We rent small assembly and test cells to factories for product launches. The cells need a motorised linear stage with two independent carriages, which has to survive hirers' mistakes and go out again quickly.

1. Each carriage carries 10 kg, centred up to 30 mm above its tooling face, at up to 2 m/s on a level bed. Each drive gives 42 N continuously and 120 N for one second.
2. Each carriage has at least 500 mm of stroke while the other is parked. They can work 150 mm apart, centre to centre.
3. The stage fits within 1,000 x 135 x 80 mm, not counting loose cable behind it, and weighs at most 12 kg.
4. It returns to a position within 0.02 mm, and knows its position at power-up without homing.
5. A loaded carriage may run into either end at full speed. Afterwards we renew only cheap stops.
6. Guides last 20,000 km in dry halls at 10 to 35 °C. Steel swarf can be wiped out between hires.
7. Torn cables are our commonest damage. Our depot must be able to change one with hand tools, without replacing a drive.
8. All touchable metal is earthed.
9. It fits our equipment:
   - bed: M5 screws from below on a 100 x 70 mm grid, two 5 mm pins 600 mm apart;
   - tooling: eight M3 screws at 60 and 100 by 96 mm, two 4 mm pins 96 mm apart;
   - servo drives: 310 V link, 6 A peak, BiSS-C position input on a nine-pin D-sub;
   - hirers' extras: a dust cover on two M3 screws, 40 mm apart, at each end, and sensors on M3 square nuts along both sides.
10. We take 200 a year, at no more than €2,500 each without servo drives.

The maker should be an ordinary motion-equipment builder: turning, milling, grinding, sheet metal, welding, winding and assembly in house, with outside suppliers for castings, mouldings, extrusions, stampings, circuit boards, coatings and standard machine elements.

**Design reasoning**

**What the numbers ask for**

A carriage will weigh about 1.3 kg, so 11.3 kg moves. 120 N gives 10.6 m/s² and 42 N gives 3.7 m/s². At 2 m/s the moving mass holds ½ × 11.3 × 2² = 22.6 J, which the end stops must absorb. That crash, more than the daily work, sizes the ends.

**One track for two carriages**

| Choice | Taken | Weighed against it | Why that loses |
|---|---|---|---|
| Drive | Linear motor, moving coil | Ball screws | 2 m/s on a 20 mm lead is 6,000 rpm; a 16 mm screw (13.5 mm core), 800 mm between bearings, whips at about 15.1×10⁷ × 13.5 / 800² = 3,200 rpm |
| | | Belts | Two loops and two motors to pack in, retensioning between hires, and belt stretch between motor and load |
| Motor type | Iron core, one row of magnets | Ironless, two facing rows | 144 magnets instead of 72, against the price |
| Layout | Both carriages share rails and magnets | Two 105 mm stages side by side | 210 mm wide; the limit is 135 |
| Position | One absolute magnetic tape, two read heads | Incremental scale and switches | Needs homing |

**Length from stroke**

Two 120 mm carriages, their 1.5 mm end covers, 14 mm bumpers at both ends and 27 mm ones between them use up 298 mm. A 500 mm stroke therefore needs a 798 mm base. Magnet plates of 24 poles are 288 mm long. Two are too short; three make 864 mm. The base is 880 mm and the stroke 582 mm. With 12 mm end plates the stage is 904 mm long.

**Motor: force, pull and heat**

Six teeth at 14 mm pitch span seven 12 mm poles (84 mm). The core is 28 mm deep. Each tooth carries 135 turns, with two coils in series per phase. I estimate 25 N/A, still to be tested: 45 N at 1.8 A and 135 N at 5.4 A.

- **Pull:** about 1 T on 840 mm² of tooth face gives B²A/2µ₀ = 330 N. I design for 360 N. It preloads the guides.
- **Air gap:** 0.7 mm between the magnets' cover and the tooth tips.
- **Heat:** 3 × 2.18 Ω × 1.8² = 21 W cold, about 27 W hot. It leaves through the core into the carriage. Three thermistors trip the drive at 100 °C.

**Guides**

Two size 12 rails stand 72 mm apart, with four short blocks per carriage, 65 mm apart along the rail. Weight and pull put 118 N on each block. Peak acceleration adds 71 N, and the motor's 11.5 mm offset 32 N. That is about 220 N against a 2.8 kN rating: (2,800/220)³ × 50 km = 100,000 km before any allowance for shocks.

**Surviving the crash**

A pair of 14 mm polyurethane bumpers, squeezed to half its length, takes about 25 J at an estimated 7.5 kN. This acts 50 mm above the floor, while the upper end screws sit at 25 mm. Each of those carries 7,500 × 50 / (2 × (25 + 6.5²/25)) = 7.0 kN. An M5 class 12.9 screw is proof-loaded to 13.8 kN.

**Materials and processes**

| Piece | Material | Process | What it asks of the shape |
|---|---|---|---|
| Base | 6063-T6 | Extruded, milled, anodised | Constant section, stock on the seats |
| End plate, carriage, lead clamp, head bracket | 6061-T6 | Milled, anodised | Faces reachable by straight cutters |
| Cable cover | 7075-T6 | Laser cut, anodised | Flat |
| Magnet plate | S235 | Milled, ground, nickel plated | Corner reliefs in the pockets |
| Magnet cover | 304, 0.3 mm | Laser cut, folded | One thickness |
| Lock strap | 304, 2 mm | Laser cut | Flat |
| Lamination | M400-50A, 0.5 mm | Stamped | Rounded corners |
| T-bar | C45 | Milled | Plain T |
| Bobbin | PBT-GF30 | Moulded | Draft, tapered bore |
| Forcer cup | PA6-GF30 | Moulded | Draft |
| Coil board | FR4 | Etched | Flat |
| Lead grip | NBR | Laser cut | Flat |

The price decides the base. A solid 105 x 46 x 880 mm bar weighs 11.5 kg, most of it to be cut away. The extrusion comes with channel, nut slots and hollows; the hollows alone save about 1 kg. At 22,400 laminations a year a stamping die is the obvious choice.

Rails, blocks, magnets, tape, read heads, bumpers, thermistors, connectors and screws are bought.

**Leads that get pulled**

Each carriage has a duct across its left end. The encoder lead enters at the front and the motor lead from below; both leave at the back. A screwed clamp holds the motor lead and a squeezed rubber block the encoder lead. A flat cover closes the duct, and two screws release it. M4 holes in the carriage's sides take a drag-chain arm.

The motor lead's fourth core earths the carriage. A tab under one screw earths each magnet cover. The motor pad, the earth seat, all threads and the joining faces named in the check below stay free of anodising. Read heads come anodised, so their seats are rubbed bare.

**Keeping iron away from magnets during assembly**

1. Fit rails, tape and lock straps to the base. Push the blocks on.
2. Lower each carriage, with its potted motor, onto its blocks while the channel is still empty.
3. Fit read heads with their leads, then the end plates.
4. Park both carriages at one end and screw down the other two magnet plates, then push the carriages over these and lay the third. Two carriages fit over one bare plate length.
5. Fit the bumpers last, since a plate lowered past the end ones would clear them by less than 0.1 mm.

A motor is changed in reverse: remove one end's bumpers and its magnet plate, push the carriages over the gap and lift one off.

**Check against the brief**

| Target | Verdict |
|---|---|
| 10 kg, 2 m/s | Met by calculation: at 120 N, starting and stopping take 2 × 2² / (2 × 10.6) = 0.38 m of the 0.58 m stroke; back-EMF is about 41 V of the 310 V |
| 120 N for one second | To be tested; 135 N estimated |
| 42 N continuous | Missed. At 25 N/A, still to be tested, it takes 1.7 A, which loses about 24 W hot. A bare carriage sheds about 0.55 W/K, so 24 W heats it by 44 K: 79 °C in 35 °C air, against 80 °C for the blocks. Bare metal burns skin within a second from about 65 °C, so each carriage must shed 24 / (65 − 35) = 0.8 W/K, or 24 / 0.9² / 30 = 1 W/K if the motor gives a tenth less force per ampere. That is nearly twice 0.55, so it needs a fan, at some cost in weight and room and with one more lead to tear. Which fan gives that, and where it fits clear of the tooling, has still to be worked out. The model that follows has neither the fan nor the motor lead's plug asked for below, and both must be in it before release |
| 500 mm stroke; 150 mm apart | Met: 582 mm; 148.5 mm |
| 1,000 x 135 x 80 mm | Met: 904 x about 125 (from the encoder lead's bend to the lock screws) x 71 mm |
| 12 kg | Met: about 10.5 kg, adding up the pieces and leads |
| Repeat within 0.02 mm | To be tested; the heads read 1 µm steps |
| No homing | Met: the absolute tape reaches 420 mm each side of the middle, the heads at most 395 mm |
| Full-speed crash | To be tested. The screws hold by calculation. A motor still pushing adds 0.9 J to the 22.6 J, which leaves the stops 6% on an estimate; if they fail, they must be longer, for which 82 mm of stroke is spare. A payload centred 30 mm up puts about 2.7 kN on a block, against a static rating of about 3.9 kN |
| 20,000 km | Met by calculation, with little to spare: in moves made wholly at 120 N a block carries 221 N half the way and 79 N the other half, a cubic mean of 178 N; doubled for shocks, (2,800/356)³ × 50 km = 24,300 km |
| Swarf wiped out | To be tested: the magnet covers are smooth, but each leaves the magnets' front ends bare at a 34 mm notch, and swarf left in the 0.7 mm gap can scrape the motor. The notches must be filled flush with epoxy, and the test must show whether the carriages need wipers |
| Cable change | Encoder lead: met, it comes off with its read head. Motor lead: missed, it is potted in and renewed with the motor. It needs a plug outside the resin, fixed to the carriage; room for that has still to be found |
| Earthing | To be tested on every piece. Anodising insulates, so the faces that join end plates, cable covers and head brackets to base and carriage, and read heads to their brackets, are bare too |
| Bed, tooling, drives, extras | Hole patterns and D-sub met, all as listed in the brief; a cover passes between the carriage's ribs, under the tooling. Open: tooling screws and sensor nuts, as given below, and two things that the buyer must tell us. Have the drives a thermistor input? If not, each needs a thermistor relay. Is their 6 A peak an rms value, as the motor's 5.4 A is? If it is the crest of the wave, 120 N takes 4.8 × √2 = 6.8 A, and the coils need more turns of thinner wire |
| €2,500 | Not costed; every piece must be priced at 200 a year before release. Served by the shared track, single magnet row, extruded base and magnetic tape |

Weak spots, with what is still open:

- Two loaded carriages meeting head-on at full speed close at 4 m/s and bring 45 J. A 14 mm pair between them, set 2 mm lower than the end ones, would reach 3 mm below the face that it strikes and take only about 21 J, or 2.7 m/s. The pair therefore stands as high as the end ones and is 13 mm longer. Carriages with 14 mm bumpers could work 135.5 mm apart, so 150 − 135.5 = 14.5 mm is free for this: 25 × 27 / 14 = 48 J. That is only 7% to spare on an estimate, so a crash test must show that it is enough, and that bumpers half as long again as they are thick do not buckle.
- Tooling screws may enter only 4.5 mm, because the drag-chain holes cross below them. We must ask the buyer how deep his go; for longer ones the cross holes must move down.
- Sensor nuts go into the side slots only with an end plate off, until the end plates' own slots are opened from 3.6 to 6 mm, with flat floors instead of round ones. At the back, sensors must also stay clear of the two lock straps, which lie 3 mm below the slot's middle for 92 mm near each end and sweep across it when swung up.
- There is no holding brake, so carriages roll freely once unplugged, and one that slides as the stage is tipped can crush a hand. Each therefore has a steel strap, stowed along the base's back on two M4 screws. With the carriage about 5 mm short of its end bumpers, the strap swings up and its right-hand screw, as seen from the front, goes into the carriage's side, in the hole 32 mm right of the middle, which the drag-chain arm must leave free. The strap then reaches 64 mm along and 48 mm up. A 5 g jolt on the loaded 11.3 kg is 554 N, or 554 × 80 / 64 = 690 N along the strap; an M4 stainless screw shears at about 3.7 kN. The motor's 135 N, if it is started locked, is less than the jolt. A strap left down locks nothing, so the instructions put this step before unplugging.

design.py (build123d, millimetres) builds the pieces and their assembly, and ends with product, the parts list, where each made piece names the folder of its shop programs. Its other words: bodies: what moves as one, the first standing still; joins: how the copies of a body hold; joints: a tree, each at 0 in the pose drawn; after: joints that move first; flexible: thin and springy; stops: copies that meet at the end of a range; cables: drawn only; order: each copy with the way it comes from, and how far; show: about six seconds of the product at work; stands: false if it is held, hung or bolted down; mounted: what a wall, door or bench holds; carries: the load of its use; yearly: how many are made in a year; spec: the ratings, loads, sizes and flows of such a product; drives: what moves each axis; tools: tool points with their payload. Part 1 of 2:

FILE: design.py
"""Linear motor stage, 105 wide, with two independent carriages on one magnet track."""

import math

from build123d import *


SIDES = (-1, 1)
ON_FLOOR = (Align.CENTER, Align.CENTER, Align.MIN)
HANGING = (Align.CENTER, Align.CENTER, Align.MAX)
STANDING = (Align.CENTER, Align.MIN)

# Fasteners: ISO metric coarse threads, ISO 273 medium clearance holes
PITCH = {3: 0.5, 4: 0.7, 5: 0.8}
CLEARANCE = {3: 3.4, 4: 4.5, 5: 5.5}
COUNTERBORE = {3: 6, 4: 8, 5: 9.5}
CAP_HEAD = {3: (5.5, 3, 2.5), 4: (7, 4, 3), 5: (8.5, 5, 4)}  # ISO 4762: across, high, key
BUTTON_HEAD = {3: (5.7, 1.65, 2), 4: (7.6, 2.2, 2.5)}  # ISO 7380: across, high, key
RUN_OUT = 3  # pitches drilled past a blind thread
LEAD_IN = 0.3
DOWEL_D, DOWEL_L, DOWEL_DEPTH = 4, 12, 7

# Guides: MGN12 rail and MGN12C block
RAIL_W, RAIL_H, RAIL_L = 12, 8, 870
RAIL_PITCH, RAIL_HOLES = 25, 35
RAIL_HOLE_D, RAIL_BORE_DEPTH = 3.5, 4.5
RACE_Z, RACE_R = 5.5, 1
RAIL_Y, RAIL_Z = 36, 30
BLOCK_W, BLOCK_L, BLOCK_BODY_L = 27, 34.7, 21.7
BLOCK_H, BLOCK_LIFT, BLOCK_PLAY, BLOCK_CAP_STEP = 13, 3, 0.05, 0.3
BLOCK_HOLES, BLOCK_THREAD = (15, 20), 3.5
BLOCK_SPAN = 65

# Base
BASE_L, BASE_W, BASE_H = 880, 105, 46
BASE_WALL, BASE_CHAMFER, DIE_R = 2, 1.5, 0.4
SHOULDER_H = 1.5
CHANNEL_W, CHANNEL_CHAMFER = 47, 2.5
TRACK_Z, SEAT_DEPTH, SEAT_PLAY = 8, 0.5, 0.2  # milled seat of the magnet track
NUT_SLOT_Z, NUT_MOUTH = 25, 3.6
NUT_LIP, NUT_W, NUT_DEPTH = 1.8, 6, 4.5  # T-slot for DIN 562 M3 square nuts
CHAMBER = [(27.5, 8), (41, 8), (45, 12), (45, 22), (33, 22), (27.5, 16.5)]  # hollow under each rail
CHAMBER_R = 2
FOOT_PITCH, FOOT_ROWS, FOOT_SPAN = 100, 9, 70  # M5 mounting holes in the underside
FOOT_PIN_D, FOOT_PIN_SPAN, FOOT_PIN_DEPTH = 5, 600, 5  # H7 dowel holes in the underside
LOCK_X, LOCK_Z, LOCK_SPAN = (-352, 368), 16, 80  # transport straps, stowed along the back under the nut slot
LOCK_W, LOCK_T = 12, 2  # swung up, a strap reaches 64 along and 48 up, to the carriage's side hole at x = 32

# End plate and bumpers
END_T, END_LIP_T = 12, 2
NECK_W, NECK_H, NECK_R = 83, 61.5, 3.5
CROWN_RISE, LIP_RISE = 6.5, 1.5
COVER_SEAT_Z, COVER_HOLE_SPAN, COVER_GROOVE_R = 65, 40, 2
END_SCREWS = [(s * y, z) for s in SIDES for y, z in ((46, 6.5), (28.5, 25))]  # M5
END_DOWELS = [(s * 48.5, 16) for s in SIDES]
DOWEL_FLOAT = 0.6  # the second dowel sits in a slot, so that the two cannot fight
END_BORE_DEPTH, END_THREAD = 5.5, 15
SHORT_THREAD = 6
BUMPER_D, BUMPER_TIP_D, BUMPER_L, BUMPER_FLOOR, BUMPER_R = 18, 16, 14, 3, 1.5
LONG_BUMPER_L = 27  # between the carriages, which bring twice the energy when they meet head-on
END_BUMPERS = [(s * 31, 50) for s in SIDES]

# Magnet track
POLE_PITCH, POLES, PLATES = 12, 24, 3
PLATE_L, PLATE_W, PLATE_T = POLE_PITCH * POLES, 45, 5
PLATE_GAP = 0.2
TRACK_PITCH, TRACK_SPAN = 4 * POLE_PITCH, 37
MAGNET_L, MAGNET_W, MAGNET_T = 10, 28, 4  # north and south up in turn, north at each plate's left end
POCKET_DEPTH, POCKET_PLAY, POCKET_RELIEF_D = 1, 0.2, 3  # a pocket holds each magnet within 1.5 electrical degrees
POCKET_L, POCKET_W, MAGNET_RISE = MAGNET_L + POCKET_PLAY, MAGNET_W + POCKET_PLAY, MAGNET_T - POCKET_DEPTH
PLATE_PIN = (-TRACK_PITCH, -TRACK_SPAN / 2)  # off both middle lines, so that a plate cannot go down turned round
PLATE_PIN_HOLE_D, TRACK_PIN_DEPTH, TRACK_PIN_GRIP = 4.1, 6, 5.5
FOIL_T, FOIL_W, FOIL_R, FOIL_LIFT = 0.3, 30, 0.5, 0.5
TAB_AT = (TRACK_PITCH / 2, -TRACK_SPAN / 2)  # a tab runs down from each glued cover to this screw, which earths it
TAB_W, TAB_FOOT_L, TAB_SLOPE, TAB_NOTCH, TAB_RELIEF = 6, 8, 30, 34, 0.2

# Carriage: heights from the top of the guide blocks
CARRIAGE_Z = RAIL_Z + BLOCK_H
CARRIAGE_X = {"left": -193, "right": 142}
CARRIAGE_L, CARRIAGE_W, CARRIAGE_H = 120, BASE_W, 28
DECK_H, RIB_T = 15, 8.5
REBATE_W, REBATE_H = 3, 5
PAD_H, PAD_RELIEF = 1, 0.5  # motor pad, whose back edge is the blocks' datum
BLOCK_SCREW_SEAT, MOTOR_SCREW_SEAT = 9, 10
TOOL_Y, TOOL_X = 48, (-50, -30, 30, 50)  # tooling screws go 4.5 deep at most, since the side holes cross under them
SIDE_HOLE_Z, SIDE_HOLE_X = 21, (-52, -32, 32, 52)
DUCT_DEPTH, DUCT_H, DUCT_Z = 11, 6, 10
BACK_DUCT_DEPTH = 15  # behind the well the duct takes the motor lead too
GRIP_L, GRIP_W, GRIP_T, GRIP_R, GRIP_Y = 12, 7.5, 5, 1, -41  # rubber block, squeezed 1.5 by the encoder lead under the cover
WELL_L, WELL_W, WELL_Y, WELL_R = 25, 26, -9, 3.5  # way up for the motor lead and its earth core, behind the cable cover
EARTH_AT = (-15.5, 4.5)  # on the well's end wall, where a straight driver reaches it once the cover is off
CLAMP_L, CLAMP_T, CLAMP_H, CLAMP_Y, CLAMP_BAY_W = 14, 7, 12.5, 12, 22  # the motor lead's clamp, in a bay beside the well
CLAMP_GAP, FLUTE_D, FLUTE_DEPTH, FLUTE_SPAN = 4.5, 4, 0.7, 5  # screwed home, it squeezes the jacket by 1 and into two flutes
CLAMP_HOLE_SPAN, CLAMP_HOLE_Z = 7, 3.5
CARRIAGE_BUMPERS, BUMPER_THREAD = [(s * RAIL_Y, 7) for s in SIDES], 9  # as high as the end bumpers
COVER_T, COVER_SCREW_Z, COVER_EAR_H, COVER_R = 1.5, 16, 20, 0.8

# Encoder: both heads read one absolute tape, so each drive knows its place and its phase at power-up
TAPE_L, TAPE_W, TAPE_T, TAPE_GAP = 840, 10, 1.4, 0.5
BRACKET_X, BRACKET_Z = 13, 4  # middle of the lug, and the shelf's underside, on the carriage
SHELF_L, SHELF_W, SHELF_T, SHELF_X = 45, 14, 6, -5.5
LUG_L, LUG_T, LUG_H = 18, 8, 21
LUG_HOLE_SPAN, LUG_HOLE_Z, LUG_BORE_DEPTH = 10, 14, 3.5
HEAD_L, HEAD_W, HEAD_H, HEAD_CHAMFER = 43, 12, 12, 0.5
HEAD_COLLAR_D, HEAD_COLLAR_L = 7, 1.5
HEAD_HOLE_SPAN, HEAD_HOLE_Y, HEAD_THREAD = 25, -5.5, 8
HEAD_SETTING = 1.2  # travel in the slots by which the gap to the tape is set
HEAD_Y = -(TAPE_T + TAPE_GAP + HEAD_W / 2)

# Forcer, six teeth over seven poles: heights from the tooth tips
CORE_X, CORE_L, CORE_H, TOOTH_H, TOOTH_W = 11.5, 90, 25, 16, 5
TEETH, SLOT_PITCH = 6, 14
END_TOOTH_W, END_TOOTH_LIFT = 2.5, 3  # the unwound end teeth stand back, which keeps the cogging force to 4 N
WINDOW_L = CORE_L - 2 * END_TOOTH_W
LAMINATION_T, LAMINATIONS, LAMINATION_R = 0.5, 56, 0.25
STACK = LAMINATION_T * LAMINATIONS  # stacked to height under the bonding press, within 0.25, by a sheet more or less
STACK_PLAY = 0.4  # added at each end of a bobbin's bore, which makes it 29 long
MOTOR_HOLES = (3 * SLOT_PITCH, 14)
BAR_NECK, BAR_FOOT, BAR_FOOT_H, BAR_H, BAR_LIP, BAR_PLAY = 8, 12, 2.8, 5, 2.5, 0.3
BAR_LEAD_IN = 0.8
BOBBIN_H, BOBBIN_WALL, BOBBIN_PLAY, BOBBIN_FLANGE, BOBBIN_TAPER = 15.2, 0.8, 0.1, 1, 0.15
BOBBIN_DRAFT, BOBBIN_REACH = 0.8, 3.2
BARREL_R = BOBBIN_PLAY + BOBBIN_TAPER + BOBBIN_WALL
COIL_BUILD, COIL_PLAY = 3.1, 0.05  # six nested layers, of 23 and 22 turns alternately, beside the start lead and under polyimide tape
LEAD_D, LEAD_Z, LEAD_HOLE_D = 0.7, (3.5, 13.5), 0.9  # the coils' tinned ends, cropped after soldering
BOARD_L, BOARD_H, BOARD_T, BOARD_Z = 104, 16, 0.8, 1
BOARD_GAP = 0.6  # set by a shim while soldering; it clears a bobbin's gate stub of 0.5, whichever way round that is wound
BOARD_Y = STACK / 2 + STACK_PLAY + BARREL_R + BOBBIN_REACH + BOARD_GAP
PHASE_X, PHASE_Z, PHASE_HOLE_D = -41.5, (3.5, 8.5, 13.5), 1.2  # where the lead's V, U and W cores are soldered through the board
CUP_L, CUP_W, CUP_H, CUP_R, CUP_X = 112, 44, 19, 2.5, 2.5  # the potting cup, at its rim
CUP_WALL, CUP_FLOOR, CUP_DRAFT, CUP_ROOT_R, CUP_SLOT_PLAY = 1, 0.8, 0.6, 0.4, (0.3, 0.6)
POUR_Z, JACKET_Z = 18.5, 11  # the resin stays under the T-slots, and holds the last 7.5 of the lead's jacket
SENSOR_D, SENSOR_L, SENSOR_Z, SENSOR_PLAY = 3, 7, 7.5, 0.1  # a thermistor bead between the two coils of each phase
SENSOR_WAY_Y, SENSOR_WAY_Z = -19.4, (3.5, 2.2)  # their wires run out and back along the cup's front wall
LOCK_WASHER = (3.2, 6, 0.4)  # DIN 6798 A: bore, outside, thickness
EARTH_LUG_D, EARTH_LUG_T, EARTH_LUG_L, EARTH_BARREL_D, EARTH_BARREL_L = 6, 0.8, 10, 3, 5

# Leads and their ends
ENCODER_LEAD_D, MOTOR_LEAD_D, CORE_D, SENSOR_WIRE_D = 5, 5.5, 1.5, 1
LEAD_BEND_R, CORE_BEND_R = 17, 5
SLEEVE_T, OUTER_SLEEVE_L = 0.35, 20  # shrunk over the end of the motor lead's jacket
HOOD_L, HOOD_W, HOOD_H, HOOD_NECK_W, HOOD_TAPER_L, HOOD_R = 36, 31, 14, 15, 13, 1.5
HOOD_SHOULDER = 5.5
SENSOR_PLUG, SENSOR_POLE_PITCH = (11, 9.6, 5.4), 4.2  # Mini-Fit Jr. housing, two poles
SENSOR_NOSE_L, SENSOR_NOSE_W, SENSOR_NOSE_KEY, SENSOR_LATCH = 8.5, 3.6, 0.9, (14, 3.4, 1.4)
SHELL_W, SHELL_H, SHELL_L, SHELL_R, SHELL_WALL, SHELL_ANGLE = 17.9, 9, 6, 2.5, 0.4, 80  # DE-9 shell
JACK_SPAN, JACK_D = 25, 2.8
FERRULE = {"phase": (4, 8, 1.7, 8), "earth": (6, 11, 1.9, 9)}  # collar across and long, pin across and long
TIE_W, TIE_T, TIE_HEAD = 2.5, 1, 4.5


def row(count, pitch):
    """Evenly spaced places about zero."""
    return [(k - (count - 1) / 2) * pitch for k in range(count)]


def grid(xs, ys):
    return [(x, y) for x in xs for y in ys]


RAIL_SCREWS = grid(row(RAIL_HOLES, RAIL_PITCH), row(2, 2 * RAIL_Y))
PLATE_SCREWS = grid(row(PLATE_L // TRACK_PITCH, TRACK_PITCH), row(2, TRACK_SPAN))
TRACK_SCREWS = [(at + x, y) for at in row(PLATES, PLATE_L) for x, y in PLATE_SCREWS]
TRACK_PINS = [(at + PLATE_PIN[0], PLATE_PIN[1]) for at in row(PLATES, PLATE_L)]
FOOT_SCREWS = grid(row(FOOT_ROWS, FOOT_PITCH), row(2, FOOT_SPAN))
FOOT_PINS = grid(row(2, FOOT_PIN_SPAN), [0])
LOCK_HOLES = grid(row(2, LOCK_SPAN), [0])
BLOCKS = grid(row(2, BLOCK_SPAN), row(2, 2 * RAIL_Y))
BLOCK_TAPS = grid(*(row(2, span) for span in BLOCK_HOLES))
BLOCK_SCREWS = [(x + u, y + v) for x, y in BLOCKS for u, v in BLOCK_TAPS]
MOTOR_SCREWS = [(CORE_X + x, y) for x, y in grid(*(row(2, span) for span in MOTOR_HOLES))]
TOOL_SCREWS = grid(TOOL_X, row(2, 2 * TOOL_Y))
TOOL_PINS = grid([0], row(2, 2 * TOOL_Y))
SIDE_HOLES = grid(SIDE_HOLE_X, [SIDE_HOLE_Z])
LUG_HOLES = grid(row(2, LUG_HOLE_SPAN), [LUG_HOLE_Z])
BRACKET_TAPS = [(s * BRACKET_X + x, BRACKET_Z + z) for s in SIDES for x, z in LUG_HOLES]
HEAD_SCREWS = grid(row(2, HEAD_HOLE_SPAN), [HEAD_HOLE_Y])
COVER_SCREWS = grid(row(2, 2 * TOOL_Y), [COVER_SCREW_Z])
COVER_SEAT_HOLES = grid([(END_T - END_LIP_T) / 2], row(2, COVER_HOLE_SPAN))
TOOTH_X = [CORE_X + x for x in row(TEETH, SLOT_PITCH)]
CLAMP_HOLES = grid(row(2, CLAMP_HOLE_SPAN), [CLAMP_HOLE_Z])
CLAMP_SCREWS = [(CLAMP_Y + y, z) for y, z in CLAMP_HOLES]
FLUTES = grid([FLUTE_D / 2 - FLUTE_DEPTH - CLAMP_GAP], row(2, FLUTE_SPAN))
DUCT_FLOOR, WELL_X, CLAMP_X = DUCT_Z - DUCT_H / 2, WELL_L - CARRIAGE_L / 2, BACK_DUCT_DEPTH - CARRIAGE_L / 2
JACKET_AT = (CLAMP_X - MOTOR_LEAD_D / 2, CLAMP_Y - CLAMP_L / 2 - LEAD_BEND_R)
EARTH_RISE_AT = (WELL_X - (EARTH_BARREL_D + EARTH_LUG_T) / 2, EARTH_AT[0] + EARTH_LUG_L + CORE_BEND_R)
SENSOR_NOOK = math.sqrt((BARREL_R + COIL_BUILD + SENSOR_D / 2) ** 2 - ((SLOT_PITCH - TOOTH_W) / 2) ** 2)
SENSORS = [(CORE_X + x, -STACK / 2 - STACK_PLAY - SENSOR_NOOK) for x in row(3, 2 * SLOT_PITCH)]
DATUM_Y = RAIL_Y - BLOCK_W / 2
TAB_END = TAB_AT[0] + TAB_W / 2
TAB_MIDDLE = TAB_AT[0] / 2
TAB_KNEE = TAB_END - TAB_FOOT_L - MAGNET_RISE / math.tan(math.radians(TAB_SLOPE))


def tap_drill(d):
    return d - PITCH[d]


def drill_depth(d, thread):
    return thread + RUN_OUT * PITCH[d]


def blind_thread(d, thread):
    """The room of a blind tapped hole, down from its mouth."""
    with BuildPart(mode=Mode.PRIVATE) as room:
        Cylinder(d / 2, thread, align=HANGING)
        Cylinder(tap_drill(d) / 2, drill_depth(d, thread), align=HANGING)
    return room.part


def base_section(stock=0.0):
    """The base's cross-section; with stock on the underside, the seats and the walls it is the extrusion."""
    side, shoulder_y = BASE_W / 2, RAIL_Y + RAIL_W / 2
    with BuildSketch(mode=Mode.PRIVATE) as section:
        with Locations((0, -stock)):
            Rectangle(BASE_W, BASE_H + stock, align=STANDING)
        chamfer(section.vertices().group_by(Axis.Y)[0], BASE_CHAMFER + stock)
        with Locations((0, BASE_H - TAPE_W)):
            Rectangle(BASE_W + 2 * stock, TAPE_W, align=STANDING)
        for width, floor in (
            (BASE_W - 2 * (BASE_WALL + stock), RAIL_Z + SHOULDER_H),
            (2 * (shoulder_y - stock), RAIL_Z + stock),
            (CHANNEL_W, TRACK_Z + SEAT_DEPTH),
            (PLATE_W + SEAT_PLAY, TRACK_Z + stock),
        ):
            with Locations((0, floor)):
                Rectangle(width, BASE_H, align=STANDING, mode=Mode.SUBTRACT)
        chamfer(section.vertices().sort_by_distance((CHANNEL_W / 2, RAIL_Z, 0))[0], CHANNEL_CHAMFER + stock)
        with Locations((side, NUT_SLOT_Z)):
            Rectangle(2 * NUT_DEPTH, NUT_MOUTH, mode=Mode.SUBTRACT)
        with Locations((side - (NUT_DEPTH + NUT_LIP) / 2, NUT_SLOT_Z)):
            Rectangle(NUT_DEPTH - NUT_LIP, NUT_W, mode=Mode.SUBTRACT)
        Polygon(*CHAMBER, align=None, mode=Mode.SUBTRACT)
        fillet(section.face().inner_wires()[0].vertices(), CHAMBER_R)
        fillet([v for v in section.vertices() if v.X >= side - NUT_DEPTH and abs(v.Y - NUT_SLOT_Z) < NUT_W], DIE_R)
        split(bisect_by=Plane.YZ)
        mirror(about=Plane.YZ)
    return section.sketch


def make_base():
    section, end_thread = base_section(), blind_thread(5, END_THREAD)
    chamber_floor, chamber_roof = min(z for _, z in CHAMBER), max(z for _, z in CHAMBER)
    side_wall = BASE_W / 2 - max(y for y, _ in CHAMBER)
    with BuildPart() as base:
        extrude(Plane.YZ * section, BASE_L / 2, both=True)
        with Locations(Plane.XY.offset(RAIL_Z)), Locations(*RAIL_SCREWS):
            Hole(3 / 2, RAIL_Z - chamber_roof)
        with Locations(Plane.XY.offset(TRACK_Z)):
            with Locations(*TRACK_SCREWS):
                Hole(3 / 2, TRACK_Z)
            with Locations(*TRACK_PINS):
                CounterSinkHole(DOWEL_D / 2, DOWEL_D / 2 + LEAD_IN, TRACK_PIN_DEPTH, 90)
        with Locations(Rotation(180, 0, 0)):
            with Locations(*FOOT_SCREWS):
                Hole(5 / 2, chamber_floor)
            with Locations(*FOOT_PINS):
                CounterSinkHole(FOOT_PIN_D / 2, FOOT_PIN_D / 2 + LEAD_IN, FOOT_PIN_DEPTH, 90)
        with Locations(*LOCKS), Locations(*LOCK_HOLES):
            Hole(4 / 2, side_wall)
        with PolarLocations(0, 2), Locations(Plane.YZ.offset(BASE_L / 2)):
            with Locations(*END_SCREWS):
                add(end_thread, mode=Mode.SUBTRACT)
            with Locations(*END_DOWELS):
                CounterSinkHole(DOWEL_D / 2, DOWEL_D / 2 + LEAD_IN, DOWEL_DEPTH, 90)
    return base.part


def make_lock_strap():
    """Drawn lying flat. For transport it swings up on one screw, and the other goes into the carriage's side."""
    with BuildPart() as strap:
        with BuildSketch():
            SlotCenterToCenter(LOCK_SPAN, LOCK_W)
        extrude(amount=LOCK_T)
        with Locations(*LOCK_HOLES):
            Hole(CLEARANCE[4] / 2)
    return strap.part


def end_plate_outline(rise):
    """The end plate seen along the stage, with its crown lifted by rise."""
    neck, top = NECK_W / 2, NECK_H + rise
    with BuildSketch(mode=Mode.PRIVATE) as outline:
        with BuildLine():
            Polyline((-neck, top), (-neck, BASE_H), (neck, BASE_H), (neck, top))
            ThreePointArc((neck, top), (0, top + CROWN_RISE), (-neck, top))
        make_face()
        Rectangle(BASE_W, BASE_H, align=STANDING)
        fillet(outline.vertices().filter_by_position(Axis.Y, BASE_H - 1, BASE_H + 1).sort_by(Axis.X)[1:3], NECK_R)
        chamfer(outline.vertices().group_by(Axis.Y)[0], BASE_CHAMFER)
    return outline.sketch


def cover_seat_outline():
    """The end plate's body, flattened on top where a cover would be screwed down."""
    crowned = end_plate_outline(0)
    with BuildSketch(mode=Mode.PRIVATE) as outline:
        add(crowned)
        Rectangle(BASE_W, COVER_SEAT_Z, align=STANDING, mode=Mode.INTERSECT)
    return outline.sketch


def make_end_plate():
    """The inner face lies at x = 0."""
    body, lip, seat_thread = cover_seat_outline(), end_plate_outline(LIP_RISE), blind_thread(3, SHORT_THREAD)
    inner, outer = Plane.YZ.rotated((0, 0, 180)), Plane.YZ.offset(END_T)
    with BuildPart() as plate:
        with BuildSketch(Plane.YZ):
            add(body)
            with Locations((0, COVER_SEAT_Z)):
                Circle(COVER_GROOVE_R, mode=Mode.SUBTRACT)
        extrude(amount=END_T - END_LIP_T)
        with BuildSketch(outer):
            add(lip)
        extrude(amount=-END_LIP_T)
        with BuildSketch(Plane.YZ), Locations(*grid(row(2, BASE_W), [NUT_SLOT_Z])):
            Rectangle(2 * NUT_DEPTH - NUT_MOUTH, NUT_MOUTH)
            SlotOverall(2 * NUT_DEPTH, NUT_MOUTH)
        extrude(amount=END_T, mode=Mode.SUBTRACT)
        with Locations(outer):
            with Locations(*END_SCREWS):
                CounterBoreHole(CLEARANCE[5] / 2, COUNTERBORE[5] / 2, END_BORE_DEPTH)
            with Locations(*END_BUMPERS):
                Hole(4 / 2)
        with Locations(inner), Locations(END_DOWELS[0]):
            CounterSinkHole(DOWEL_D / 2, DOWEL_D / 2 + LEAD_IN, DOWEL_DEPTH, 90)
        with BuildSketch(inner), Locations(END_DOWELS[1]):
            SlotCenterToCenter(DOWEL_FLOAT, DOWEL_D)
        extrude(amount=-DOWEL_DEPTH, mode=Mode.SUBTRACT)
        chamfer(plate.edges(Select.LAST).group_by(Axis.X)[0], LEAD_IN)
        with Locations(Plane.XY.offset(COVER_SEAT_Z)), Locations(*COVER_SEAT_HOLES):
            add(seat_thread, mode=Mode.SUBTRACT)
    return plate.part


def make_bumper(length=BUMPER_L):
    with BuildPart() as bumper:
        Cone(BUMPER_D / 2, BUMPER_TIP_D / 2, length, align=ON_FLOOR)
        fillet(bumper.edges().sort_by(Axis.Z)[-1], BUMPER_R)
        with Locations((0, 0, length)):
            CounterBoreHole(CLEARANCE[4] / 2, COUNTERBORE[4] / 2, length - BUMPER_FLOOR)
    return bumper.part


def rail_section(play=0.0):
    with BuildSketch(mode=Mode.PRIVATE) as section:
        Rectangle(RAIL_W + 2 * play, RAIL_H + play, align=STANDING)
        with Locations(*grid(row(2, RAIL_W), [RACE_Z])):
            Circle(RACE_R - play, mode=Mode.SUBTRACT)
    return Plane.YZ * section.sketch


def make_rail():
    section = rail_section()
    with BuildPart() as rail:
        extrude(section, RAIL_L / 2, both=True)
        chamfer([edge for edge in rail.edges().filter_by(GeomType.LINE) if abs(edge.center().X) > RAIL_L / 4], LEAD_IN)
        with Locations((0, 0, RAIL_H)), GridLocations(RAIL_PITCH, 0, RAIL_HOLES, 1):
            CounterBoreHole(RAIL_HOLE_D / 2, COUNTERBORE[3] / 2, RAIL_BORE_DEPTH)
    return rail.part


def make_guide_block():
    bore, high = rail_section(BLOCK_PLAY), BLOCK_H - BLOCK_LIFT
    with BuildPart() as block:
        with Locations((0, 0, BLOCK_LIFT)):
            Box(BLOCK_BODY_L, BLOCK_W, high, align=ON_FLOOR)
            Box(BLOCK_L, BLOCK_W - 2 * BLOCK_CAP_STEP, high - BLOCK_CAP_STEP, align=ON_FLOOR)
        extrude(bore, BLOCK_L, both=True, mode=Mode.SUBTRACT)
        with Locations((0, 0, BLOCK_H)), Locations(*BLOCK_TAPS):
            Hole(3 / 2, BLOCK_THREAD)
    return block.part


def make_magnet_plate():
    with BuildPart() as plate:
        Box(PLATE_L - PLATE_GAP, PLATE_W, PLATE_T, align=ON_FLOOR)
        with BuildSketch(Plane.XY.offset(PLATE_T)), GridLocations(POLE_PITCH, 0, POLES, 1):
            Rectangle(POCKET_L, POCKET_W)
            with GridLocations(POCKET_L - POCKET_RELIEF_D, POCKET_W, 2, 2):
                Circle(POCKET_RELIEF_D / 2)
        extrude(amount=-POCKET_DEPTH, mode=Mode.SUBTRACT)
        with Locations(*PLATE_SCREWS):
            Hole(CLEARANCE[3] / 2)
        with Locations(Location((*PLATE_PIN, 0), (180, 0, 0))):
            CounterSinkHole(PLATE_PIN_HOLE_D / 2, PLATE_PIN_HOLE_D / 2 + LEAD_IN, PLATE_T, 90)
    return plate.part


def make_magnet():
    with BuildPart() as magnet:
        Box(MAGNET_L, MAGNET_W, MAGNET_T, align=ON_FLOOR)
        chamfer(magnet.edges(), LEAD_IN)
    return magnet.part


def make_magnet_cover():
    """A shallow channel over the magnets; heights from the top of their plate."""
    low, high, tab_y = FOIL_T / 2, MAGNET_RISE + FOIL_T / 2, TAB_AT[1]
    with BuildPart() as cover:
        with BuildSketch(Plane.YZ):
            RectangleRounded(FOIL_W, 2 * (MAGNET_RISE + FOIL_T), FOIL_R + FOIL_T)
            RectangleRounded(FOIL_W - 2 * FOIL_T, 2 * MAGNET_RISE, FOIL_R, mode=Mode.SUBTRACT)
            with Locations((0, FOIL_LIFT)):
                Rectangle(PLATE_W, PLATE_W, align=STANDING, mode=Mode.INTERSECT)
        extrude(amount=(PLATE_L - PLATE_GAP) / 2, both=True)
        with Locations((TAB_MIDDLE, -FOIL_W / 2)):
            Box(TAB_NOTCH, 2 * (FOIL_T + FOIL_R + TAB_RELIEF), PLATE_W, mode=Mode.SUBTRACT)
        with Locations((0, tab_y / 2, MAGNET_RISE)):
            Box(TAB_W, -tab_y, FOIL_T, align=ON_FLOOR)
        with BuildSketch(Plane.XZ.offset(-tab_y)):
            with BuildLine() as tab:
                FilletPolyline((-TAB_W / 2, high), (TAB_KNEE, high), (TAB_END - TAB_FOOT_L, low), (TAB_END, low), radius=FOIL_R + low)
            trace(tab.line, FOIL_T)
        extrude(amount=TAB_W / 2, both=True)
        with Locations(TAB_AT):
            Hole(CLEARANCE[3] / 2)
    return cover.part


def make_scale_tape():
    with BuildPart() as tape:
        Box(TAPE_L, TAPE_W, TAPE_T, align=ON_FLOOR)
    return tape.part


def carriage_section(deck, top):
    """The carriage's channel, rebated to clear the base's walls."""
    with BuildSketch(mode=Mode.PRIVATE) as section:
        Rectangle(CARRIAGE_W, top, align=STANDING)
        with Locations((0, deck)):
            Rectangle(CARRIAGE_W - 2 * RIB_T, top, align=STANDING, mode=Mode.SUBTRACT)
        with GridLocations(CARRIAGE_W, 0, 2, 1):
            Rectangle(2 * REBATE_W, 2 * REBATE_H, mode=Mode.SUBTRACT)
    return section.sketch


def make_carriage():
    section = carriage_section(DECK_H, CARRIAGE_H)
    short_thread, bumper_thread = blind_thread(3, SHORT_THREAD), blind_thread(4, BUMPER_THREAD)
    end, side = Plane.YZ.offset(CARRIAGE_L / 2), Plane.XZ.offset(CARRIAGE_W / 2)
    with BuildPart() as carriage:
        with BuildSketch(Plane.YZ):
            add(section)
            with Locations((DATUM_Y, 0)):
                Rectangle(2 * DATUM_Y - PAD_RELIEF, PAD_H, align=Align.MAX)
        extrude(amount=CARRIAGE_L / 2, both=True)
        # Cable duct across the left end, and the well and the clamp's bay under it
        with Locations((-CARRIAGE_L / 2, 0, DUCT_Z)):
            Box(2 * DUCT_DEPTH, CARRIAGE_W, DUCT_H, mode=Mode.SUBTRACT)
            Box(2 * BACK_DUCT_DEPTH, CARRIAGE_W, DUCT_H, align=(*STANDING, Align.CENTER), mode=Mode.SUBTRACT)
        with BuildSketch(Plane.XY.offset(-PAD_H)):
            for depth, width, y in ((WELL_L, WELL_W, WELL_Y), (BACK_DUCT_DEPTH, CLAMP_BAY_W, CLAMP_Y)):
                with Locations((-CARRIAGE_L / 2, y)):
                    RectangleRounded(2 * depth, width, WELL_R)
        extrude(amount=PAD_H + DUCT_Z + DUCT_H / 2, mode=Mode.SUBTRACT)
        # Screws for blocks and motor, and the tooling holes
        with Locations(Plane.XY.offset(CARRIAGE_H)):
            with Locations(*BLOCK_SCREWS):
                CounterBoreHole(CLEARANCE[3] / 2, COUNTERBORE[3] / 2, CARRIAGE_H - BLOCK_SCREW_SEAT)
            with Locations(*MOTOR_SCREWS):
                CounterBoreHole(CLEARANCE[4] / 2, COUNTERBORE[4] / 2, CARRIAGE_H - MOTOR_SCREW_SEAT)
            with Locations(*TOOL_SCREWS):
                add(short_thread, mode=Mode.SUBTRACT)
            with Locations(*TOOL_PINS):
                CounterSinkHole(DOWEL_D / 2, DOWEL_D / 2 + LEAD_IN, DOWEL_DEPTH, 90)
        # Holes through the ribs for a drag chain and for the read head's bracket
        with PolarLocations(0, 2), Locations(side), Locations(*SIDE_HOLES):
            Hole(4 / 2, RIB_T)
        with Locations(side), Locations(*BRACKET_TAPS):
            Hole(3 / 2, RIB_T)
        # Bumpers, cable cover, lead clamp and earth screw
        with Locations(end), Locations(*CARRIAGE_BUMPERS):
            add(bumper_thread, mode=Mode.SUBTRACT)
        with Locations(Rotation(0, 0, 180)), Locations(end), Locations(*COVER_SCREWS):
            add(short_thread, mode=Mode.SUBTRACT)
        with Locations(*[(CLAMP_X, *spot) for spot in CLAMP_SCREWS], (WELL_X, *EARTH_AT)), Locations(Rotation(0, -90, 0)):
            add(short_thread, mode=Mode.SUBTRACT)
    return carriage.part


def make_cable_cover():
    """Drawn lying flat. It bears on the carriage's left end above and below the duct, since the bumpers strike it."""
    section = carriage_section(DECK_H, COVER_EAR_H)
    with BuildPart() as cover:
        with BuildSketch() as outline:
            add(section)
            fillet(outline.vertices(), COVER_R)
        extrude(amount=COVER_T)
        with Locations(*COVER_SCREWS):
            Hole(CLEARANCE[3] / 2)
    return cover.part


def make_lead_grip():
    with BuildPart() as grip:
        with BuildSketch():
            RectangleRounded(GRIP_W, GRIP_L, GRIP_R)
        extrude(amount=GRIP_T)
    return grip.part


def make_lead_clamp():
    """Its foot seats on the carriage at x = 0, and its jaw presses the motor lead against the same wall."""
    against = (Align.MAX, Align.CENTER)
    with BuildPart() as clamp:
        Box(CLAMP_T, CLAMP_L, CLAMP_H, align=(*against, Align.MIN))
        with BuildSketch(Plane.XY.offset(DUCT_FLOOR)):
            Rectangle(CLAMP_GAP, CLAMP_L, align=against)
            with Locations(*FLUTES):
                Circle(FLUTE_D / 2)
        extrude(amount=CLAMP_H, mode=Mode.SUBTRACT)
        with Locations(Plane.YZ), Locations(*CLAMP_HOLES):
            Hole(CLEARANCE[3] / 2)
    return clamp.part


def make_head_bracket():
    """The face on the carriage lies at y = 0, the read head's seat at z = 0."""
    against = (Align.CENTER, Align.MAX, Align.MIN)
    with BuildPart() as bracket:
        with Locations((SHELF_X, 0)):
            Box(SHELF_L, SHELF_W, SHELF_T, align=against)
        Box(LUG_L, LUG_T, LUG_H, align=against)
        with Locations(Plane.XZ.offset(LUG_T)), Locations(*LUG_HOLES):
            CounterBoreHole(CLEARANCE[3] / 2, COUNTERBORE[3] / 2, LUG_BORE_DEPTH)
        with BuildSketch(), Locations(*HEAD_SCREWS):
            SlotCenterToCenter(HEAD_SETTING, CLEARANCE[3], rotation=90)
        extrude(amount=SHELF_T, mode=Mode.SUBTRACT)
    return bracket.part


def make_read_head():
    """It shares its origin with the bracket that it hangs from."""
    with BuildPart() as head:
        with Locations((SHELF_X, HEAD_Y)):
            Box(HEAD_L, HEAD_W, HEAD_H, align=HANGING)
        chamfer(head.edges().filter_by(Axis.X), HEAD_CHAMFER)
        with BuildSketch(head.faces().sort_by(Axis.X)[0]):
            Circle(HEAD_COLLAR_D / 2)
        extrude(amount=HEAD_COLLAR_L)
        with Locations(*HEAD_SCREWS):
            Hole(3 / 2, HEAD_THREAD)
    return head.part


def make_lamination():
    """Drawn lying flat, tooth tips on y = 0."""
    with BuildPart() as lamination:
        with BuildSketch() as comb:
            with Locations((0, END_TOOTH_LIFT)):
                Rectangle(CORE_L, CORE_H - END_TOOTH_LIFT, align=STANDING)
            Rectangle(WINDOW_L, TOOTH_H, align=STANDING, mode=Mode.SUBTRACT)
            with GridLocations(SLOT_PITCH, 0, TEETH, 1):
                Rectangle(TOOTH_W, TOOTH_H, align=STANDING)
            with Locations(*grid(row(2, MOTOR_HOLES[0]), [CORE_H - BAR_LIP])):
                Rectangle(BAR_NECK + BAR_PLAY, BAR_LIP, align=STANDING, mode=Mode.SUBTRACT)
                Rectangle(BAR_FOOT + 2 * BAR_PLAY, BAR_FOOT_H + BAR_PLAY, align=(Align.CENTER, Align.MAX), mode=Mode.SUBTRACT)
            fillet(comb.vertices(), LAMINATION_R)
        extrude(amount=LAMINATION_T)
    return lamination.part


def make_t_bar():
    """It runs through the stack and draws it up against the carriage; its shoulders lie at z = 0."""
    with BuildPart() as bar:
        with BuildSketch(Plane.XZ), Locations((0, -BAR_FOOT_H)):
            Rectangle(BAR_FOOT, BAR_FOOT_H, align=STANDING)
            Rectangle(BAR_NECK, BAR_H, align=STANDING)
        extrude(amount=STACK / 2, both=True)
        chamfer(bar.edges().filter_by(Axis.Z).group_by(Axis.Z)[0], BAR_LEAD_IN)
        with GridLocations(0, MOTOR_HOLES[1], 1, 2):
            Hole(4 / 2)
    return bar.part


def round_tooth(distance):
    """Length, width and corner radius of the outline at a distance round a tooth."""
    return TOOTH_W + 2 * distance, STACK + 2 * (STACK_PLAY + distance), distance


def bobbin_bore():
    with BuildPart(mode=Mode.PRIVATE) as bore:
        for s, play in zip(SIDES, (BOBBIN_PLAY, BOBBIN_PLAY + BOBBIN_TAPER)):
            with BuildSketch(Plane.XY.offset(s * BOBBIN_H / 2)):
                RectangleRounded(*round_tooth(play))
        loft()
    return bore.part


def make_bobbin():
    """Centred on its origin. The mould parts at x = 0, and the bore's core draws out upward."""
    flange, bore = round_tooth(BARREL_R + BOBBIN_REACH), bobbin_bore()
    reach, top = flange[0] / 2, BOBBIN_H / 2
    under, lean = top - BOBBIN_FLANGE, reach * math.tan(math.radians(BOBBIN_DRAFT))
    with BuildPart() as bobbin:
        with BuildSketch(Plane.XZ):
            Polygon((0, under), (reach, under + lean), (reach, top - lean), (0, top), (-reach, top - lean), (-reach, under + lean), align=None)
        extrude(amount=STACK, both=True)
        with BuildSketch():
            RectangleRounded(*flange)
        extrude(amount=BOBBIN_H, mode=Mode.INTERSECT)
        with BuildSketch():
            RectangleRounded(*round_tooth(BARREL_R))
        extrude(amount=top - BOBBIN_FLANGE / 2)
        mirror(about=Plane.XY)
        add(bore, mode=Mode.SUBTRACT)
    return bobbin.part


def make_coil():
    """135 turns on a bobbin, with both wire ends led out to the board; heights from the tooth's tip."""
    with BuildPart() as coil:
        with BuildSketch(Plane.XY.offset(TOOTH_H - BOBBIN_H / 2)):
            RectangleRounded(*round_tooth(BARREL_R + COIL_BUILD))
            RectangleRounded(*round_tooth(BARREL_R + COIL_PLAY), mode=Mode.SUBTRACT)
        extrude(amount=BOBBIN_H / 2 - BOBBIN_FLANGE, both=True)
        with BuildSketch(Plane.XZ.offset(-BOARD_Y - BOARD_T)), Locations(*grid([0], LEAD_Z)):
            Circle(LEAD_D / 2)
        extrude(amount=BOARD_T + COIL_BUILD / 2)
    return coil.part


def make_coil_board():
    """Drawn lying flat, with the coils' side up; y is the height above the tooth tips."""
    with BuildPart() as board:
        with BuildSketch(), Locations((CUP_X, BOARD_Z)):
            Rectangle(BOARD_L, BOARD_H, align=STANDING)
        extrude(amount=BOARD_T)
        with Locations(*grid(TOOTH_X, LEAD_Z)):
            Hole(LEAD_HOLE_D / 2)
        with Locations(*grid([PHASE_X], PHASE_Z)):
            Hole(PHASE_HOLE_D / 2)
    return board.part


def make_thermistor():
    """A bead in its insulating sleeve; both wires leave at z = 0."""
    with BuildPart() as bead:
        Cylinder(SENSOR_D / 2, SENSOR_L, align=ON_FLOOR)
    return bead.part


def cup_body(inset, floor, top):
    """The cup's drafted shape between two heights, so far inside its outer wall."""
    with BuildPart(mode=Mode.PRIVATE) as body:
        inside = inset + (CUP_H - top) * math.tan(math.radians(CUP_DRAFT))
        with BuildSketch(Plane.XY.offset(top)), Locations((CUP_X, 0)):
            RectangleRounded(CUP_L - 2 * inside, CUP_W - 2 * inside, CUP_R - inside)
        extrude(amount=floor - top, taper=CUP_DRAFT)
        fillet(body.edges().group_by(Axis.Z)[0], CUP_ROOT_R + CUP_WALL - inset)
    return body.part


def cup_room():
    """The inside of the cup, with the slots in its floor that centre it on the tooth tips."""
    inside = cup_body(CUP_WALL, CUP_FLOOR, CUP_H)
    with BuildPart(mode=Mode.PRIVATE) as room:
        add(inside)
        with BuildSketch(), Locations(*grid(TOOTH_X, [0])):
            RectangleRounded(TOOTH_W + CUP_SLOT_PLAY[0], STACK + CUP_SLOT_PLAY[1], CUP_ROOT_R)
        extrude(amount=CUP_FLOOR)
    return room.part


def make_forcer_cup():
    """It holds the resin, and stays on as the forcer's skin. Tape under the floor shuts the slots until the resin has set."""
    outside, room = cup_body(0, 0, CUP_H), cup_room()
    with BuildPart() as cup:
        add(outside)
        add(room, mode=Mode.SUBTRACT)
    return cup.part


def make_potting():
    """The resin in the cup; the core's back, with its T-slots, stands dry above it."""
    fill, bay_x = cup_body(CUP_WALL, CUP_FLOOR, POUR_Z), JACKET_AT[0] - MOTOR_LEAD_D / 2 - SENSOR_WIRE_D / 2
    bay_l, way_y = CORE_X - CORE_L / 2 - bay_x, SENSOR_WAY_Y - SENSOR_WIRE_D / 2 - SENSOR_PLAY
    with BuildPart() as potting:
        add(fill)
        with Locations((CORE_X, 0, TOOTH_H)):
            Box(CORE_L, STACK, CORE_H, align=ON_FLOOR, mode=Mode.SUBTRACT)
            Box(CORE_L, STACK, TOOTH_H - END_TOOTH_LIFT, align=HANGING, mode=Mode.SUBTRACT)
        with BuildSketch(), Locations(*grid(TOOTH_X, [0])):
            RectangleRounded(*round_tooth(BARREL_R + BOBBIN_REACH))
        extrude(amount=TOOTH_H, mode=Mode.SUBTRACT)
        # The film of resin between the bobbins and the board is left out
        with Locations((CUP_X, BOARD_Y + (BOARD_T - BOARD_GAP) / 2, BOARD_Z)):
            Box(BOARD_L, BOARD_T + BOARD_GAP, BOARD_H, align=ON_FLOOR, mode=Mode.SUBTRACT)
        with Locations(Plane.XY.offset(SENSOR_Z)), Locations(*SENSORS):
            Cylinder((SENSOR_D + SENSOR_PLAY) / 2, SENSOR_L, align=ON_FLOOR, mode=Mode.SUBTRACT)
        for spot, d in ((JACKET_AT, MOTOR_LEAD_D), (EARTH_RISE_AT, CORE_D)):
            with Locations((*spot, JACKET_Z)):
                Cylinder(d / 2, POUR_Z, align=ON_FLOOR, mode=Mode.SUBTRACT)
        # The resin that also fills the ways of the loose cores and wire ends is left out
        for y, length, width, top in (
            (way_y, bay_l, -way_y, JACKET_Z),
            (0, bay_l, BOARD_Y, TOOTH_H),
            (way_y, SENSORS[-1][0] + SENSOR_D - bay_x, SENSOR_D, SENSOR_Z),
        ):
            with Locations((bay_x, y, BOARD_Z)):
                Box(length, width, top - BOARD_Z, align=Align.MIN, mode=Mode.SUBTRACT)
    return potting.part


def make_lock_washer():
    bore, outside, thick = LOCK_WASHER
    with BuildPart() as washer:
        Cylinder(outside / 2, thick, align=HANGING)
        Hole(bore / 2)
    return washer.part


def make_earth_lug():
    """A ring terminal that hangs under z = 0, with its barrel toward +y."""
    with BuildPart() as lug:
        with BuildSketch():
            Circle(EARTH_LUG_D / 2)
            Rectangle(EARTH_BARREL_D, EARTH_LUG_L, align=STANDING)
        extrude(amount=-EARTH_LUG_T)
        with BuildSketch(Plane.XZ.offset(-EARTH_LUG_L)), Locations((0, -(EARTH_BARREL_D + EARTH_LUG_T) / 2)):
            Circle(EARTH_BARREL_D / 2)
        extrude(amount=EARTH_BARREL_L)
        Hole(CLEARANCE[3] / 2)
    return lug.part


def make_encoder_plug():
    """The hood of a nine-pin D-sub; the lead enters at the origin, along x."""
    neck, side = HOOD_NECK_W / 2, HOOD_W / 2
    with BuildPart() as hood:
        with BuildSketch():
            Polygon((0, 0), (HOOD_L, 0), (HOOD_L, side), (HOOD_TAPER_L, side), (HOOD_TAPER_L, side - HOOD_SHOULDER), (0, neck), align=None)
            mirror(about=Plane.XZ)
        extrude(amount=HOOD_H / 2, both=True)
        fillet(hood.edges(), HOOD_R)
    return hood.part


def make_plug_shell():
    """The D-shaped shell and the two jack screws on the hood's front."""
    with BuildPart() as shell:
        with BuildSketch(Plane.YZ):
            RectangleRounded(HOOD_W - HOOD_R, HOOD_H - HOOD_R, HOOD_R)
        extrude(amount=SHELL_WALL)
        with BuildSketch(Plane.YZ) as rim:
            Trapezoid(SHELL_W, SHELL_H, SHELL_ANGLE)
            fillet(rim.vertices(), SHELL_R)
            offset(amount=-SHELL_WALL, mode=Mode.SUBTRACT)
            with GridLocations(JACK_SPAN, 0, 2, 1):
                Circle(JACK_D / 2)
        extrude(amount=SHELL_L)
    return shell.part


def make_sensor_plug():
    """The pair enters at the origin, along x; one nose is bevelled as a key, and the latch lies on top."""
    along = (Align.MIN, Align.CENTER, Align.CENTER)
    with BuildPart() as plug:
        Box(*SENSOR_PLUG, align=along)
        with BuildSketch(Plane.YZ.offset(SENSOR_PLUG[0])) as noses:
            with GridLocations(SENSOR_POLE_PITCH, 0, 2, 1):
                Rectangle(SENSOR_NOSE_W, SENSOR_NOSE_W)
            chamfer(noses.vertices().group_by(Axis.X)[0], SENSOR_NOSE_KEY)
        extrude(amount=SENSOR_NOSE_L)
        with Locations((SENSOR_PLUG[0], 0, SENSOR_PLUG[2] / 2)):
            Box(*SENSOR_LATCH, align=ON_FLOOR)
    return plug.part


def make_ferrule(kind):
    """The core enters the collar at the origin, along x."""
    collar_d, collar_l, pin_d, pin_l = FERRULE[kind]
    with BuildPart() as ferrule, Locations(Plane.YZ):
        Cylinder(collar_d / 2, collar_l, align=ON_FLOOR)
        Cylinder(pin_d / 2, collar_l + pin_l, align=ON_FLOOR)
    return ferrule.part


def make_outer_sleeve():
    """A tube along x, from the origin."""
    with BuildPart() as sleeve:
        with BuildSketch(Plane.YZ):
            Circle(MOTOR_LEAD_D / 2 + SLEEVE_T)
            Circle(MOTOR_LEAD_D / 2, mode=Mode.SUBTRACT)
        extrude(amount=OUTER_SLEEVE_L)
    return sleeve.part


def make_cable_tie():
    """A loop about x, round a coil's bundle."""
    with BuildPart() as tie:
        with BuildSketch(Plane.YZ):
            Circle(BUNDLE_D / 2 + TIE_T)
            Circle(BUNDLE_D / 2, mode=Mode.SUBTRACT)
        extrude(amount=TIE_W / 2, both=True)
        with Locations((0, 0, BUNDLE_D / 2)):
            Box(TIE_HEAD, TIE_HEAD, TIE_HEAD - TIE_T, align=ON_FLOOR)
    return tie.part


def make_cap_screw(d, length):
    across, high, key = CAP_HEAD[d]
    with BuildPart() as screw:
        Cylinder(across / 2, high, align=ON_FLOOR)
        Cylinder(d / 2, length, align=HANGING)
        rims = screw.edges().filter_by(GeomType.CIRCLE).sort_by(Axis.Z)
        chamfer([rims[0], rims[-1]], d / 10)
        with BuildSketch(Plane.XY.offset(high)):
            RegularPolygon(key / 2, 6, major_radius=False)
        extrude(amount=-high / 2, mode=Mode.SUBTRACT)
    return screw.part


def make_button_screw(d, length):
    across, high, key = BUTTON_HEAD[d]
    with BuildPart() as screw:
        with BuildSketch(Plane.XZ):
            with BuildLine():
                edge = Polyline((across / 4, high), (0, high), (0, -length), (d / 2, -length), (d / 2, 0), (across / 2, 0), (across / 2, d / 10))
                RadiusArc(edge @ 0, edge @ 1, d)
            make_face()
        revolve(axis=Axis.Z)
        with BuildSketch(Plane.XY.offset(high)):
            RegularPolygon(key / 2, 6, major_radius=False)
        extrude(amount=-key / 2, mode=Mode.SUBTRACT)
    return screw.part


def make_dowel():
    with BuildPart() as dowel:
        Cylinder(DOWEL_D / 2, DOWEL_L, align=ON_FLOOR)
        chamfer(dowel.edges().filter_by(GeomType.CIRCLE), DOWEL_D / 10)
    return dowel.part


# Places
ABOVE, BELOW, LEFT, RIGHT, FRONT, BACK = [0, 0, 1], [0, 0, -1], [-1, 0, 0], [1, 0, 0], [0, -1, 0], [0, 1, 0]
AXES = list(CARRIAGE_X)
CARRIAGES = [Pos(x, 0, CARRIAGE_Z) for x in CARRIAGE_X.values()]
FORCERS = [at * Pos(0, 0, -PAD_H - CORE_H) for at in CARRIAGES]
BRACKETS = [at * Pos(BRACKET_X, -CARRIAGE_W / 2, BRACKET_Z) for at in CARRIAGES]
TRACKS = [Pos(x, 0, TRACK_Z) for x in row(PLATES, PLATE_L)]
ENDS = [Rot(0, 0, turn) * Pos(BASE_L / 2, 0, 0) for turn in (180, 0)]
TO_RIGHT, TO_FRONT = Plane.YZ.location, Plane.XZ.location
TO_LEFT = Rot(0, 0, 180) * TO_RIGHT
TO_BACK = Rot(0, 0, 180) * TO_FRONT
LOCKS = [Pos(x, BASE_W / 2, LOCK_Z) * TO_BACK for x in LOCK_X]
COVERS = [at * Pos(-CARRIAGE_L / 2, 0, 0) * TO_LEFT for at in CARRIAGES]
CLAMPS = [at * Pos(CLAMP_X, CLAMP_Y, 0) for at in CARRIAGES]
EARTHS = [at * Pos(WELL_X, *EARTH_AT) * TO_RIGHT * Rot(0, 0, -90) for at in CARRIAGES]
BUMPERS = [at * TO_LEFT * Pos(*spot) for at in ENDS for spot in END_BUMPERS]
LONG_BUMPERS = [CARRIAGES[0] * Pos(CARRIAGE_L / 2, 0, 0) * TO_RIGHT * Pos(*spot) for spot in CARRIAGE_BUMPERS]

# Travel: to the end bumpers, and until the carriages meet
REACH = BASE_L / 2 - BUMPER_L - CARRIAGE_L / 2
LEFT_END = -REACH + COVER_T - CARRIAGE_X["left"]
RIGHT_END = REACH - CARRIAGE_X["right"]
FREE_GAP = CARRIAGE_X["right"] - CARRIAGE_X["left"] - CARRIAGE_L - COVER_T - LONG_BUMPER_L

# As delivered, each carriage's leads lie behind it in a tied coil; in use they run in the machine's drag chain.
# Centre and radii of the coil, angle of the tie on it, hand (1 is anticlockwise), lift at the tie, spread opposite the tie,
# and where the encoder lead crosses over the motor lead on its way there;
# for each lead its first place in the bundle, the degrees that it is wound, and where it ends;
# the U, V, W and earth ferrules, from the end of the motor lead's jacket;
# and the way and the plug of the thermistors' pair, which is folded back under the sleeve.
BUNDLE_D, STRANDS = 25, 11
HANKS = {
    "left": {
        "centre": (-165, 160), "radii": (84, 60), "tie": 195, "hand": -1, "lift": 17, "spread": 0.4, "crossing": [],
        "encoder": (9, 1800, Location((-259, 196, HOOD_H / 2), (0, 0, 62))),
        "motor": (10, 1530, Location((-50, 175, 25), (0, 0, -30))),
        "ferrules": [(28, -3, -9), (29, 2, -12), (27, 3, -6), (25, -9, -12)],
        "sensor": ([((-73, 186, 14), (0.2, -0.4, -1)), ((-63, 165, 8), (0.3, -1, 0)), ((-59, 138, 5), (0, -1, -0.1))],
                   Location((-65, 112, SENSOR_PLUG[2] / 2), (0, 0, -110))),
    },
    "right": {
        "centre": (80, 180), "radii": (77, 72), "tie": -36, "hand": 1, "lift": 6, "spread": 0.7, "crossing": [((92, 85, 48), (0.5, 1, -0.3))],
        "encoder": (0, 2115, Location((117, 154, 39), (0, 0, 84))),
        "motor": (3, 1170, Location((62, 276, 22), (0, 0, 186))),
        "ferrules": [(34, 8, -4), (38, 12, -2), (35, 10, -9), (27, 2, -2)],
        "sensor": ([((130, 246, 20), (0.7, -1, 0)), ((153, 204, 17), (0.3, -1, -0.2))],
                   Location((140, 187, SENSOR_PLUG[2] / 2), (0, 0, 180))),
    },
}
BOW_R, BOW_TILT, BOW_Y = 17, 22, -49  # the encoder lead's quarter turn into the duct: radius, droop, and where it ends
CORE_DROOP, CORE_OFFSET, PAIR_OFFSET = 25, 0.8, 1.8
CORE_LAY = [(u * CORE_OFFSET, u * v * CORE_OFFSET) for u, v in grid(SIDES, SIDES)]


def hank_point(hank, degrees, first):
    """Where a lead lies, so many degrees past the tie; each turn takes it two places further round the bundle."""
    angle = math.radians(hank["tie"] + hank["hand"] * degrees)
    twist = math.radians(360 * first + 2 * degrees) / STRANDS
    away = math.sin(math.radians(degrees / 2)) ** 2
    lay = (BUNDLE_D - MOTOR_LEAD_D) / 2 * (1 + hank["spread"] * away)
    lowest = MOTOR_LEAD_D / 2 + hank["lift"] * (1 - away)
    (x, y), (a, b), out = hank["centre"], hank["radii"], -lay * math.sin(twist)
    return Vector(x + (a + out) * math.cos(angle), y + (b + out) * math.sin(angle), lowest + lay * (1 + math.cos(twist)))


def hank_way(hank, lead, step=45):
    """Points and headings of one lead, round its coil and out to its end."""
    first, wound, end = hank[lead]
    way = [(hank_point(hank, d, first), hank_point(hank, d + 1, first) - hank_point(hank, d - 1, first)) for d in range(0, wound + 1, step)]
    straight = [OUTER_SLEEVE_L, 0] if lead == "motor" else [0]
    return way + [((end * Pos(-back, 0, 0)).position, end.x_axis.direction) for back in straight]


def ferrule_places(hank):
    return [hank["motor"][2] * Pos(*spot) * Rot(0, CORE_DROOP, 0) for spot in hank["ferrules"]]


def tie_place(hank):
    spot = hank_point(hank, 0, 0)
    return Location((spot.X, spot.Y, BUNDLE_D / 2 + hank["lift"]), (0, 0, hank["tie"] + 90))


def cable(body, d, finish, way):
    return {"d": d, "finish": finish, "through": [[body, list(at), list(Vector(heading).normalized())] for at, heading in way]}


def lead_cables(k):
    """The encoder lead through the duct, and the motor lead from the resin through its clamp, each out to its end."""
    body, hank = f"{AXES[k]} carriage", HANKS[AXES[k]]
    encoder_x, motor_x = (ENCODER_LEAD_D - CARRIAGE_L) / 2, JACKET_AT[0]

    def duct(x, y):
        return (CARRIAGES[k] * Pos(x, y, DUCT_Z)).position, BACK

    def bow(x, y, tilt, radius):
        places = [Pos(duct(x, y)[0]) * Rot(0, tilt, 0) * Pos(radius, 0, 0) * Rot(0, 0, turn) * Pos(-radius, 0, 0) for turn in (90, 45, 0)]
        return [(at.position, at.y_axis.direction) for at in places]

    head = (BRACKETS[k] * Pos(SHELF_X - HEAD_L / 2 - HEAD_COLLAR_L, HEAD_Y, -HEAD_H / 2)).position, LEFT
    jacket = (FORCERS[k] * Pos(*JACKET_AT, JACKET_Z)).position, ABOVE
    encoder = [head, *bow(encoder_x, BOW_Y, BOW_TILT, BOW_R), duct(encoder_x, CARRIAGE_W / 2), *hank["crossing"], *hank_way(hank, "encoder")]
    motor = [jacket, *bow(motor_x, CLAMP_Y - CLAMP_L / 2, 90, LEAD_BEND_R), duct(motor_x, CARRIAGE_W / 2), *hank_way(hank, "motor")]
    return [cable(body, ENCODER_LEAD_D, "#f08030 plastic", encoder), cable(body, MOTOR_LEAD_D, "black rubber", motor)]


def on_forcer(k, way):
    return [((FORCERS[k] * Pos(spot)).position, heading) for spot, heading in way]

def core_cables(k):
    """The three phases and the earth: from the jacket to the board and the lug, and at the far end to the ferrules."""
    body, hank, end = f"{AXES[k]} carriage", HANKS[AXES[k]], HANKS[AXES[k]]["motor"][2]
    jacket, rise = Vector(*JACKET_AT, JACKET_Z), Vector(*EARTH_RISE_AT, JACKET_Z)
    *phases, earth = (jacket + Vector(u, v) * CORE_OFFSET for u, v in ((-1, -1), (-1, 1), (1, 1), (1, -1)))
    ways = []
    for start, z in zip(phases, PHASE_Z):
        r = max(CORE_BEND_R, JACKET_Z - z)
        ways.append([(start, BELOW), (start + Vector(0, r, -r), BACK), ((PHASE_X, BOARD_Y, z), BACK)])
    lug = Vector(rise.X, rise.Y - CORE_BEND_R, CORE_H + PAD_H + EARTH_AT[1])
    ways.append([(earth, BELOW), ((earth + rise - Vector(0, 0, (rise - earth).length)) / 2, rise - earth), (rise, ABOVE),
                 (lug + Vector(0, CORE_BEND_R, -CORE_BEND_R), ABOVE), (lug, FRONT)])
    found = []
    for way, ferrule, (u, v), finish in zip(ways, ferrule_places(hank), CORE_LAY, 3 * ["grey plastic"] + ["green-yellow plastic"]):
        found.append(cable(body, CORE_D, finish, on_forcer(k, way)))
        found.append(cable(body, CORE_D, finish, [((end * Pos(0, u, v)).position, end.x_axis.direction), (ferrule.position, ferrule.x_axis.direction)]))
    return found


def sensor_cables(k):
    """The red core runs through the three thermistors in series and the black one back; at the far end they go to their plug."""
    body, hank, end = f"{AXES[k]} carriage", HANKS[AXES[k]], HANKS[AXES[k]]["motor"][2]
    jacket, (out, back), (loose, plug) = Vector(*JACKET_AT, JACKET_Z), SENSOR_WAY_Z, hank["sensor"]

    def down(start, z):
        return [(start, BELOW), ((start.X + start.Z - z, SENSOR_WAY_Y, z), RIGHT)]

    def up(finish, z):
        return [((finish.X - finish.Z + z, SENSOR_WAY_Y, z), RIGHT), (finish, ABOVE)]

    *ins, last = [Vector(x + s * SENSOR_WIRE_D / 2, y, SENSOR_Z) for x, y in SENSORS for s in SIDES]
    stops = [jacket + Vector(PAIR_OFFSET, 0), *ins]
    found = [cable(body, SENSOR_WIRE_D, "red plastic", on_forcer(k, down(a, out) + up(b, out))) for a, b in zip(stops[::2], stops[1::2])]
    found.append(cable(body, SENSOR_WIRE_D, "black plastic", on_forcer(k, down(jacket - Vector(0, PAIR_OFFSET), back) + up(last, back))))
    for s, finish in zip(SIDES, ("black plastic", "red plastic")):
        fold = (end * Pos(-OUTER_SLEEVE_L, -s * SENSOR_WIRE_D / 2, -(MOTOR_LEAD_D + SENSOR_WIRE_D) / 2)).position, -end.x_axis.direction
        beside = [(Vector(spot) + Vector(s * SENSOR_WIRE_D, 0), heading) for spot, heading in loose]
        pole = (plug * Pos(0, s * SENSOR_POLE_PITCH / 2, 0)).position, plug.x_axis.direction
        found.append(cable(body, SENSOR_WIRE_D, finish, [fold, *beside, pole]))
    return found


if __name__ == "__main__":
    end_plate, bumper, dowel, rail, block = make_end_plate(), make_bumper(), make_dowel(), make_rail(), make_guide_block()
    magnet_plate, magnet, magnet_cover = make_magnet_plate(), make_magnet(), make_magnet_cover()
